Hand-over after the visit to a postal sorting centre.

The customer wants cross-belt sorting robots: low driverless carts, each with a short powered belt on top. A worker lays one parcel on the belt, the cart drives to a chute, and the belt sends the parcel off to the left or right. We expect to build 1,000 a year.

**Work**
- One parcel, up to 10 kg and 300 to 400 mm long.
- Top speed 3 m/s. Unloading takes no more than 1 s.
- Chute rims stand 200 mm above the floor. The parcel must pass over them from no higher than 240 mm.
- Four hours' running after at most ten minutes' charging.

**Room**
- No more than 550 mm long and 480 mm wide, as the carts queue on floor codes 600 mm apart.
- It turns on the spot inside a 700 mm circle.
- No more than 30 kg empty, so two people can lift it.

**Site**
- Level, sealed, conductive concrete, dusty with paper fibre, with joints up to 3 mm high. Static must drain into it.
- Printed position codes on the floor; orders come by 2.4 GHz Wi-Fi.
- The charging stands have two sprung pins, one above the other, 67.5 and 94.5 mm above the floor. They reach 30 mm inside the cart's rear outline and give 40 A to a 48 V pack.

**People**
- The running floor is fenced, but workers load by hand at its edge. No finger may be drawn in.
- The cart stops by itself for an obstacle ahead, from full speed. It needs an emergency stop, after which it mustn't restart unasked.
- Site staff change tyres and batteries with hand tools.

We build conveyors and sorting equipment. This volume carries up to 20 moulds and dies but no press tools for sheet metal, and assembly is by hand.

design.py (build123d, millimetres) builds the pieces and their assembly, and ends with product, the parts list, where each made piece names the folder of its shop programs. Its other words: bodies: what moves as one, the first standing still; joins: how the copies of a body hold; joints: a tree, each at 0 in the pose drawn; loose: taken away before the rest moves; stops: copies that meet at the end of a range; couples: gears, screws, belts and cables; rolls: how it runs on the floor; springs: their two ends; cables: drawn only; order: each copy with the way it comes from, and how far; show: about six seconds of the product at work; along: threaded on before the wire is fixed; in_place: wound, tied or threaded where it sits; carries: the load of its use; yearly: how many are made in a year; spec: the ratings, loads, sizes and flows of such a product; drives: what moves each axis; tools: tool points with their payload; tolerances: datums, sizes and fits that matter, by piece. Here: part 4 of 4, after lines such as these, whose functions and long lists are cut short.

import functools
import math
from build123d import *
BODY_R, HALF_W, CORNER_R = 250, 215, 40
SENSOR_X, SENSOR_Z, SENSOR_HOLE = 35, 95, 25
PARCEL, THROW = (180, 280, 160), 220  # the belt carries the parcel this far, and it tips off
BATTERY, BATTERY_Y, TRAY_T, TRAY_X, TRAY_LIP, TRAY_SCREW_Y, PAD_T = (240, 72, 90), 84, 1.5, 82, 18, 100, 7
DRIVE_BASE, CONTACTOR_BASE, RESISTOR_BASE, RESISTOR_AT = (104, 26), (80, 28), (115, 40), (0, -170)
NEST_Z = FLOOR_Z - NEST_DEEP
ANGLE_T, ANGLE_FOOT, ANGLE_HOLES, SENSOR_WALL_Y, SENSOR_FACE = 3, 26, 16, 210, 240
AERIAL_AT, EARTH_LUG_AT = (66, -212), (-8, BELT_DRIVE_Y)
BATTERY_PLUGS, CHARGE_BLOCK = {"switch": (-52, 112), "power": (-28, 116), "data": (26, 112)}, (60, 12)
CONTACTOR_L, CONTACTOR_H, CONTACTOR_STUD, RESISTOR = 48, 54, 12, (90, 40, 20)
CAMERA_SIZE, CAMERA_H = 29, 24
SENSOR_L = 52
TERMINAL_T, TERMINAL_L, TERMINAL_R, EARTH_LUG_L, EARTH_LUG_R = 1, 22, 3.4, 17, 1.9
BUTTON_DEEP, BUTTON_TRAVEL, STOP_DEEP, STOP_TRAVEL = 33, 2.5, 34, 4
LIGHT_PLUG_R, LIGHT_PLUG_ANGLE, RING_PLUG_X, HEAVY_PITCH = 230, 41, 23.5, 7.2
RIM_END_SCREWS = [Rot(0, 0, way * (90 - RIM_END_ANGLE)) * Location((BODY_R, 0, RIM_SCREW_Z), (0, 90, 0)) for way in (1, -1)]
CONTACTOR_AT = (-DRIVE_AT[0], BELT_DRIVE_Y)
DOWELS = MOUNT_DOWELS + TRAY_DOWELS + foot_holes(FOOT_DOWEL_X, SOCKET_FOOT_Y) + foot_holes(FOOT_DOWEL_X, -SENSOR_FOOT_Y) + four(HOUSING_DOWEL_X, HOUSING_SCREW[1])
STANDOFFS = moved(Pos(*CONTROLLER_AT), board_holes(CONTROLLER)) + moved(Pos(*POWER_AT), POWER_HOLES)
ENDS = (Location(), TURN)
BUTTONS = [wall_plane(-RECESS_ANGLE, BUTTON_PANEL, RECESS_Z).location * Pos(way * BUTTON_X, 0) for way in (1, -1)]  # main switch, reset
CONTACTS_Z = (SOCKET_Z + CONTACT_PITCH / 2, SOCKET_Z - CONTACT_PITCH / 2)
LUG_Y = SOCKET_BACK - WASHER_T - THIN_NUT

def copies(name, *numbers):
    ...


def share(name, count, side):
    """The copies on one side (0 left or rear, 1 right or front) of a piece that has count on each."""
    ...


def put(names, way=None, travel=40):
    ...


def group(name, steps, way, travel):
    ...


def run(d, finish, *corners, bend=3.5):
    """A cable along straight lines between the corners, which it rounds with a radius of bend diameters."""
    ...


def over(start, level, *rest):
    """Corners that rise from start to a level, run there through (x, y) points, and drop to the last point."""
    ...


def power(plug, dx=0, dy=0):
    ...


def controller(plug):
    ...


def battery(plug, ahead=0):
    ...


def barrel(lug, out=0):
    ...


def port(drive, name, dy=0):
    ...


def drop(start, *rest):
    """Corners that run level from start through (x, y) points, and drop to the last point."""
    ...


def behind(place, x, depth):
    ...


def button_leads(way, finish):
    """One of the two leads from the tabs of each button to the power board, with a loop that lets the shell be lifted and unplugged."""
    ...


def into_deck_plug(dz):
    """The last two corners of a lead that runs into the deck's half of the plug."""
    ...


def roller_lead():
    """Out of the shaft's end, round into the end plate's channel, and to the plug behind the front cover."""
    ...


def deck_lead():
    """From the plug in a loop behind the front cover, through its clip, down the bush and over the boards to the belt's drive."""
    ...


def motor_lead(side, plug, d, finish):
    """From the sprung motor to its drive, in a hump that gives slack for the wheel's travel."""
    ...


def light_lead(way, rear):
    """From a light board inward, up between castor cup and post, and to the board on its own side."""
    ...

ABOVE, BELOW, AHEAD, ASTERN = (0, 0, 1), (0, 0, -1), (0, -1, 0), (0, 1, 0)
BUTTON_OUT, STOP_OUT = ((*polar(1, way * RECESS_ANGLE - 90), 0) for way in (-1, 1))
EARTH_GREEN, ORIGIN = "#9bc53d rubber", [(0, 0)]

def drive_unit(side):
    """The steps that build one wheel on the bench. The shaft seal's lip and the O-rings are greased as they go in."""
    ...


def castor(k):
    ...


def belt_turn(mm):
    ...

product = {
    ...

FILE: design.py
    # Supply rails:
    #   48 V battery, 20 A fuse on the power board; lead of 2 x 2.5 mm2. One pole of the main switch shuts the pack's output off. It is charged at 40 A from the
    #     two rear contacts by 6 mm2 leads; the pack's management board makes them live only when docked, and reports to the controller by the data lead.
    #   48 V drive bus, 15 A with all three motors at their rating, behind the contactor: left, right and belt servo drive, each by 2 x 1.5 mm2.
    #     It is charged through 33 ohm before the contactor closes. Above 57 V a chopper puts the braking resistor across it, which takes 330 W.
    #   12 V, 1.2 A from the power board's converter, ahead of the contactor and behind a 1 A fuse and the main switch's other pole. Each branch has a resettable fuse:
    #     stop circuit, coil and the main switch's lamp; the two right light boards; the drives' logic and encoders, which stay alive in a stop;
    #     and by the link lead the controller, which feeds the two left light boards, ring light and obstacle sensors through a smaller one.
    #   5 V, 1 A from the controller's converter: camera, and the 3.3 V regulator for processor, gyro and RS-485.
    # Each wheel motor has a phase lead and an encoder lead to its drive. The motor roller's hybrid lead and the deck's earth lead end in the plug behind
    #   the front cover. From there one deck lead runs to the belt drive's motor plug, where encoder and earth branch off; the earth bonds the deck to the chassis,
    #   and so to the earthing ball. Nothing runs under the belt.
    # Each obstacle sensor has a lead of four cores to the controller: 12 V, ground, echo and trigger. They are fired in turn, 40 to 45 ms apart at random,
    #   so that the one's echo has died before the other listens. A knock that the inertial sensor feels makes the controller open the contactor.
    # The three drives hang in a chain on the controller's bus lead: RS-485, logic supply and the run wire. There are no brakes and no fans.
    #   Both RS-485 ports have a TVS array at their plug, and bias resistors that hold the idle line at mark.
    #   The radio module has no antenna of its own: a coaxial lead runs from its U.FL socket to the aerial behind the shell's front.
    # The stop button's first NC contact lies in series with the contactor's coil, which holds itself by its auxiliary contact: only the reset button closes it again.
    #   Its second NC contact feeds the run wire: without that the drives ramp to a stop and then short their motors, whatever contactor and controller do.
    #   The controller reads the bus's voltage and the auxiliary contact, and doesn't start with a welded contactor. Each plug of this circuit fits one socket only.
    "cables": [
        run(7, "red rubber", *drop(battery("power"), battery("power", 80)[:2], power("battery"))),
        run(3, "grey rubber", *drop(battery("data"), battery("data", 130)[:2], controller("battery data"))),
        run(2.2, "white rubber", behind(BUTTONS[0], 0, BUTTON_DEEP), *over(behind(BUTTONS[0], 0, BUTTON_DEEP + 8), 128, (-108, -100), battery("switch", 60)[:2], battery("switch", 25)), battery("switch")),
        *[run(4.5, finish, (TERMINAL_L, LUG_Y - TERMINAL_R, z), (CHARGE_BLOCK[0], LUG_Y - TERMINAL_R, z), (CHARGE_BLOCK[0], BATTERY_Y + BATTERY[1] / 2 + CHARGE_BLOCK[1], z)) for z, finish in zip(CONTACTS_Z, ("red rubber", "black rubber"))],
        *[run(4.5, "red rubber", *over(power("contactor", dy=way * HEAVY_PITCH / 2), 105 - 3 * way, (CONTACTOR_AT[0] - way * CONTACTOR_STUD, CONTACTOR_AT[1], NEST_Z + CONTACTOR_H))) for way in (1, -1)],
        run(3.5, "yellow rubber", *over(power("coil"), 92, (CONTACTOR_AT[0] - 40, CONTACTOR_AT[1], 55)), (CONTACTOR_AT[0] - CONTACTOR_L / 2, CONTACTOR_AT[1], 55)),
        run(4, "white rubber", (RESISTOR_AT[0] - RESISTOR[0] / 2, -160, 42), (-66, -160, 42), *over((-66, -200, 42), 116, power("resistor"))),
        run(5, "red rubber", *over(power("left drive"), 119, (30, -64), port(0, "supply"))),
        run(5, "red rubber", *over(power("right drive"), 120, port(1, "supply"))),
        run(5, "red rubber", *over(power("belt drive"), 126, (40, -104), port(2, "supply", 5))),
        *[motor_lead(side, "motor", 5, "orange rubber") for side in (0, 1)],
        *[motor_lead(side, "encoder", 4, "green rubber") for side in (0, 1)],
        roller_lead(),
        run(2.5, EARTH_GREEN, barrel(1), barrel(1, 15), *into_deck_plug(-3)),
        deck_lead(),
        run(4, "green rubber", *over(port(2, "motor", -6), 103, port(2, "encoder", -6))),
        run(2.5, EARTH_GREEN, *over(port(2, "motor", 6), 97, barrel(0, 10)), barrel(0)),
        run(3.5, "blue rubber", *over(controller("bus"), 104, port(2, "bus", 5))),
        run(3.5, "blue rubber", *over(port(2, "bus", -5), 101, (80, -67), port(0, "bus", -5))),
        run(3.5, "blue rubber", *over(port(0, "bus", 5), 106, port(1, "bus"))),
        run(3.5, "grey rubber", *over(power("link"), 95, controller("link"))),
        run(4, "black rubber", *drop((0, -CAMERA_SIZE / 2, 112), (0, -60), controller("camera"))),
        run(2.5, "grey rubber", (RING_PLUG_X, 0, 86), (35, 0, 86), (35, -16, 86), *drop((35, -32, 98), controller("ring light"))),
        run(4, "black rubber", *drop((SENSOR_X, SENSOR_L - SENSOR_FACE, SENSOR_Z), controller("left sensor"))),
        run(4, "black rubber", *drop((-SENSOR_X, SENSOR_L - SENSOR_FACE, SENSOR_Z), (-SENSOR_X, SENSOR_L + 13 - SENSOR_FACE), controller("right sensor"))),
        *[lead for way, finish in ((1, "red rubber"), (-1, "black rubber")) for lead in button_leads(way, finish)],
        *[light_lead(way, rear) for way in (1, -1) for rear in (True, False)],
        run(1.8, "black rubber", (AERIAL_AT[0], AERIAL_AT[1] + 7, 37), *over((AERIAL_AT[0], AERIAL_AT[1] + 17, 37), 90, controller("aerial"))),
    ],
    "order": [
        put(["Chassis-1"]), put(["Earthing holder-1", "Earthing ball-1"], BELOW), put(share("Dowel", len(DOWELS), 0), ABOVE), put(["Window tape-1"], ABOVE), put(["Camera window-1"], ABOVE),
        put(["Bumper rim-1"], ABOVE), put(["Bumper rim-2"], ABOVE), put(share("Rim screw", 2, 0), (1, 0, 0)), put(share("Rim screw", 2, 1), (-1, 0, 0)),
        *[put([f"Rim end screw-{k}"], Plane(place).z_dir) for k, place in enumerate([end * place for end in ENDS for place in RIM_END_SCREWS], 1)],
        put([*share("Servo drive", 3, 0), "Contactor-1", "Brake resistor-1", "Aerial-1", "Earth lug-1"], ABOVE),
        put([*share("Drive screw", 6, 0), *copies("Contactor screw", 1, 2), *copies("Resistor screw", 1, 2), "Earth screw-1"], ABOVE, 80),
        *[step for k in (1, 2) for step in group(f"rear castor {k}", [put([f"Castor cup-{k}"]), castor(k), put(share("Castor screw", 4, k - 1), ABOVE)], ABOVE, 100)],
        *group("front castors", [
            put(["Board shelf-1"]), put(share("Board standoff", len(STANDOFFS), 0), BELOW), put(copies("Castor cup", 3, 4), BELOW), castor(3), castor(4), put(share("Castor screw", 8, 1), ABOVE)], ABOVE, 120),
        put(share("Cup screw", 12, 0), ABOVE, 60),
        put(["Rear left lens-1", "Rear right lens-1", "Front left lens-1", "Front right lens-1"], ABOVE, 60), put(share("Lens spacer", 8, 0), ABOVE),
        put(copies("Light board", 1, 2) + copies("Mirrored light board", 1, 2), ABOVE), put(share("Light screw", 8, 0), ABOVE),
        put(["Controller board-1", "Power board-1"], ABOVE), put(share("Board screw", len(STANDOFFS), 0), ABOVE),
        put(share("Bump ring", 4, 0), ABOVE, 70),
        *group("left drive", drive_unit(0), ABOVE, 130),
        *group("right drive", drive_unit(1), ABOVE, 130),
        put(share("Guide rod", 4, 0), ABOVE, 110), put(share("Rod screw", 4, 1), BELOW),  # the bushes line the rods up before these screws are tightened
        put(copies("Wheel housing", 1, 2), ABOVE, 120), put(share("Housing screw", 4, 0), ABOVE, 110),
        put(share("Post", 4, 0), ABOVE, 110), put(share("Spring seat", 4, 0), ABOVE), put(share("Preload shim", 4, 0), ABOVE), put(share("Spring", 4, 0), ABOVE),
        *[step for k in (1, 2) for step in group(f"pressure plate {k}", [put([f"Pressure plate-{k}"]), put([f"Lead clip-{k}"], BELOW)], ABOVE, 40)],
        put(share("Rod screw", 4, 0) + share("Shell ring", 4, 0), ABOVE),
        *group("camera", [
            put(["Camera mount-1"]), put(share("Ring light standoff", 4, 0), ABOVE), put(["Camera-1"], ABOVE),
            put(share("Camera screw", 4, 0), BELOW, 80), put(["Ring light-1"], BELOW, 80), put(copies("Board screw", 10, 11, 12, 13), BELOW, 80)], ABOVE, 120),
        *group("socket", [
            put(["Socket block-1"]), put(copies("Charging contact", 1, 2), ASTERN), *[put(copies(name, 1, 2), AHEAD) for name in ("Contact washer", "Thin nut", "Ring terminal", "Contact nut")],
            put(["Socket bracket-1"], AHEAD, 50), put(share("Socket screw", 4, 0), AHEAD)], ABOVE, 120),
        *group("sensors", [
            put(["Sensor bracket-1"]), put(copies("Sensor nut", 1, 2), AHEAD), put(copies("Obstacle sensor", 1, 2), AHEAD, 60), put(copies("Sensor nut", 3, 4), ASTERN)], ABOVE, 120),
        put(["Battery tray-1"], ABOVE, 120), put(share("Foot screw", 4, 0) + share("Mount screw", 4, 0) + copies("Tray screw", 1, 2), ABOVE, 120), put(["Battery pad-1"], ABOVE, 120),
        put(["Battery-1"], ABOVE, 120), put(["Battery strap-1"], ABOVE, 120), put(copies("Strap screw", 1, 2), ABOVE, 120),
        *group("shell", [  # held above its seat, it takes the deck lead's plug through its bush; the lead is drawn out as the shell comes down
            put(["Shell-1"]), put(["Grommet-1"], ABOVE), put(["Button recess-1"], [-v for v in BUTTON_OUT]), put(["Stop recess-1"], [-v for v in STOP_OUT]),
            *[step for name in ("Main switch", "Reset switch") for step in (put([f"{name} body-1", f"{name} button-1"], BUTTON_OUT, 60), put([f"{name} nut-1"], [-v for v in BUTTON_OUT]))],
            put(["Stop button body-1", "Stop button head-1"], STOP_OUT, 60), put(["Stop button nut-1"], [-v for v in STOP_OUT]), put(["Stop button contacts-1"], [-v for v in STOP_OUT])], ABOVE, 130),
        *group("deck", [
            put(["End plate-2"]), put(copies("Cross member", 1, 2), AHEAD), put(share("Member bolt", 4, 1), ASTERN),
            put(copies("Slider bed", 1, 2), ABOVE, 50), put(share("Bed screw", 4, 0), (1, 0, 0)), put(share("Bed screw", 4, 1), (-1, 0, 0)),
            *group("motor roller", [
                put(["Motor roller stator-1", "Motor roller drum-1"]), put(copies("Shaft holder", 1, 2), (-1, 0, 0)), put(["Roller set screw-1"], BELOW), put(["Roller set screw-2"], ABOVE)], AHEAD, 460),
            put(share("Holder screw", 4, 1), ASTERN),
            *group("idler", [
                put(["Idler tube-1"]), put(["Idler cap-1"], AHEAD), put(["Idler cap-2"], ASTERN), put(["Idler shaft-1"], AHEAD, 470),
                put(["Idler bearing outer ring-1", "Idler bearing inner ring-1"], AHEAD), put(["Idler bearing outer ring-2", "Idler bearing inner ring-2"], ASTERN)], AHEAD, 460),
            {"put": ["Belt-1"], "in_place": "threaded"},  # the endless belt is slid on from the open end while the idler is slack
            put(copies("Neck rail", 1, 2), BELOW), put(share("Rail bolt", 2, 1), ASTERN),
            put(["End plate-1"], AHEAD),  # the roller's plug and lead go through its pilot hole first
            put(["Earth lug-2", "Plug clip-1"], AHEAD), put(share("Member bolt", 4, 0) + share("Rail bolt", 2, 0) + share("Holder screw", 4, 0), AHEAD),
            put(copies("Jack screw", 1, 2), (-1, 0, 0)),
            *group("neck", [put(["Neck plate-1"]), put([*share("Clinch nut", 4, 0), "Deck lead clip-1"], ABOVE)], BELOW, 30), put(share("Rail screw", 6, 0), BELOW),
            put(["End cover-2"], ASTERN), put(share("Cover screw", 4, 1), ASTERN)], ABOVE, 60),  # the deck lead hangs forward meanwhile, in sight, and the neck plate's notch comes down round it
        put(share("Chassis bolt", 4, 0), BELOW, 130),  # with these four out, the front cover off and the plug parted, deck and shell lift off
        put(["Deck plug-1"], AHEAD), put(["End cover-1"], AHEAD), put(share("Cover screw", 4, 0), AHEAD),  # the leads are plugged and clipped on the seated deck
        put(["Parcel-1"], ABOVE),
    ],
    "show": [
        {"light": True, "seconds": 0.5},
        {"move": {"roll": -200}, "seconds": 1},
        {"move": {"roll": 600}, "seconds": 2.5},
        {"move": {"belt roller": belt_turn(THROW), "parcel": THROW}, "seconds": 2},
    ],
    "spec": {"size": [2 * BODY_R, 2 * HALF_W, None], "grams": 25000, "volts": 48, "run_hours": 4},
}
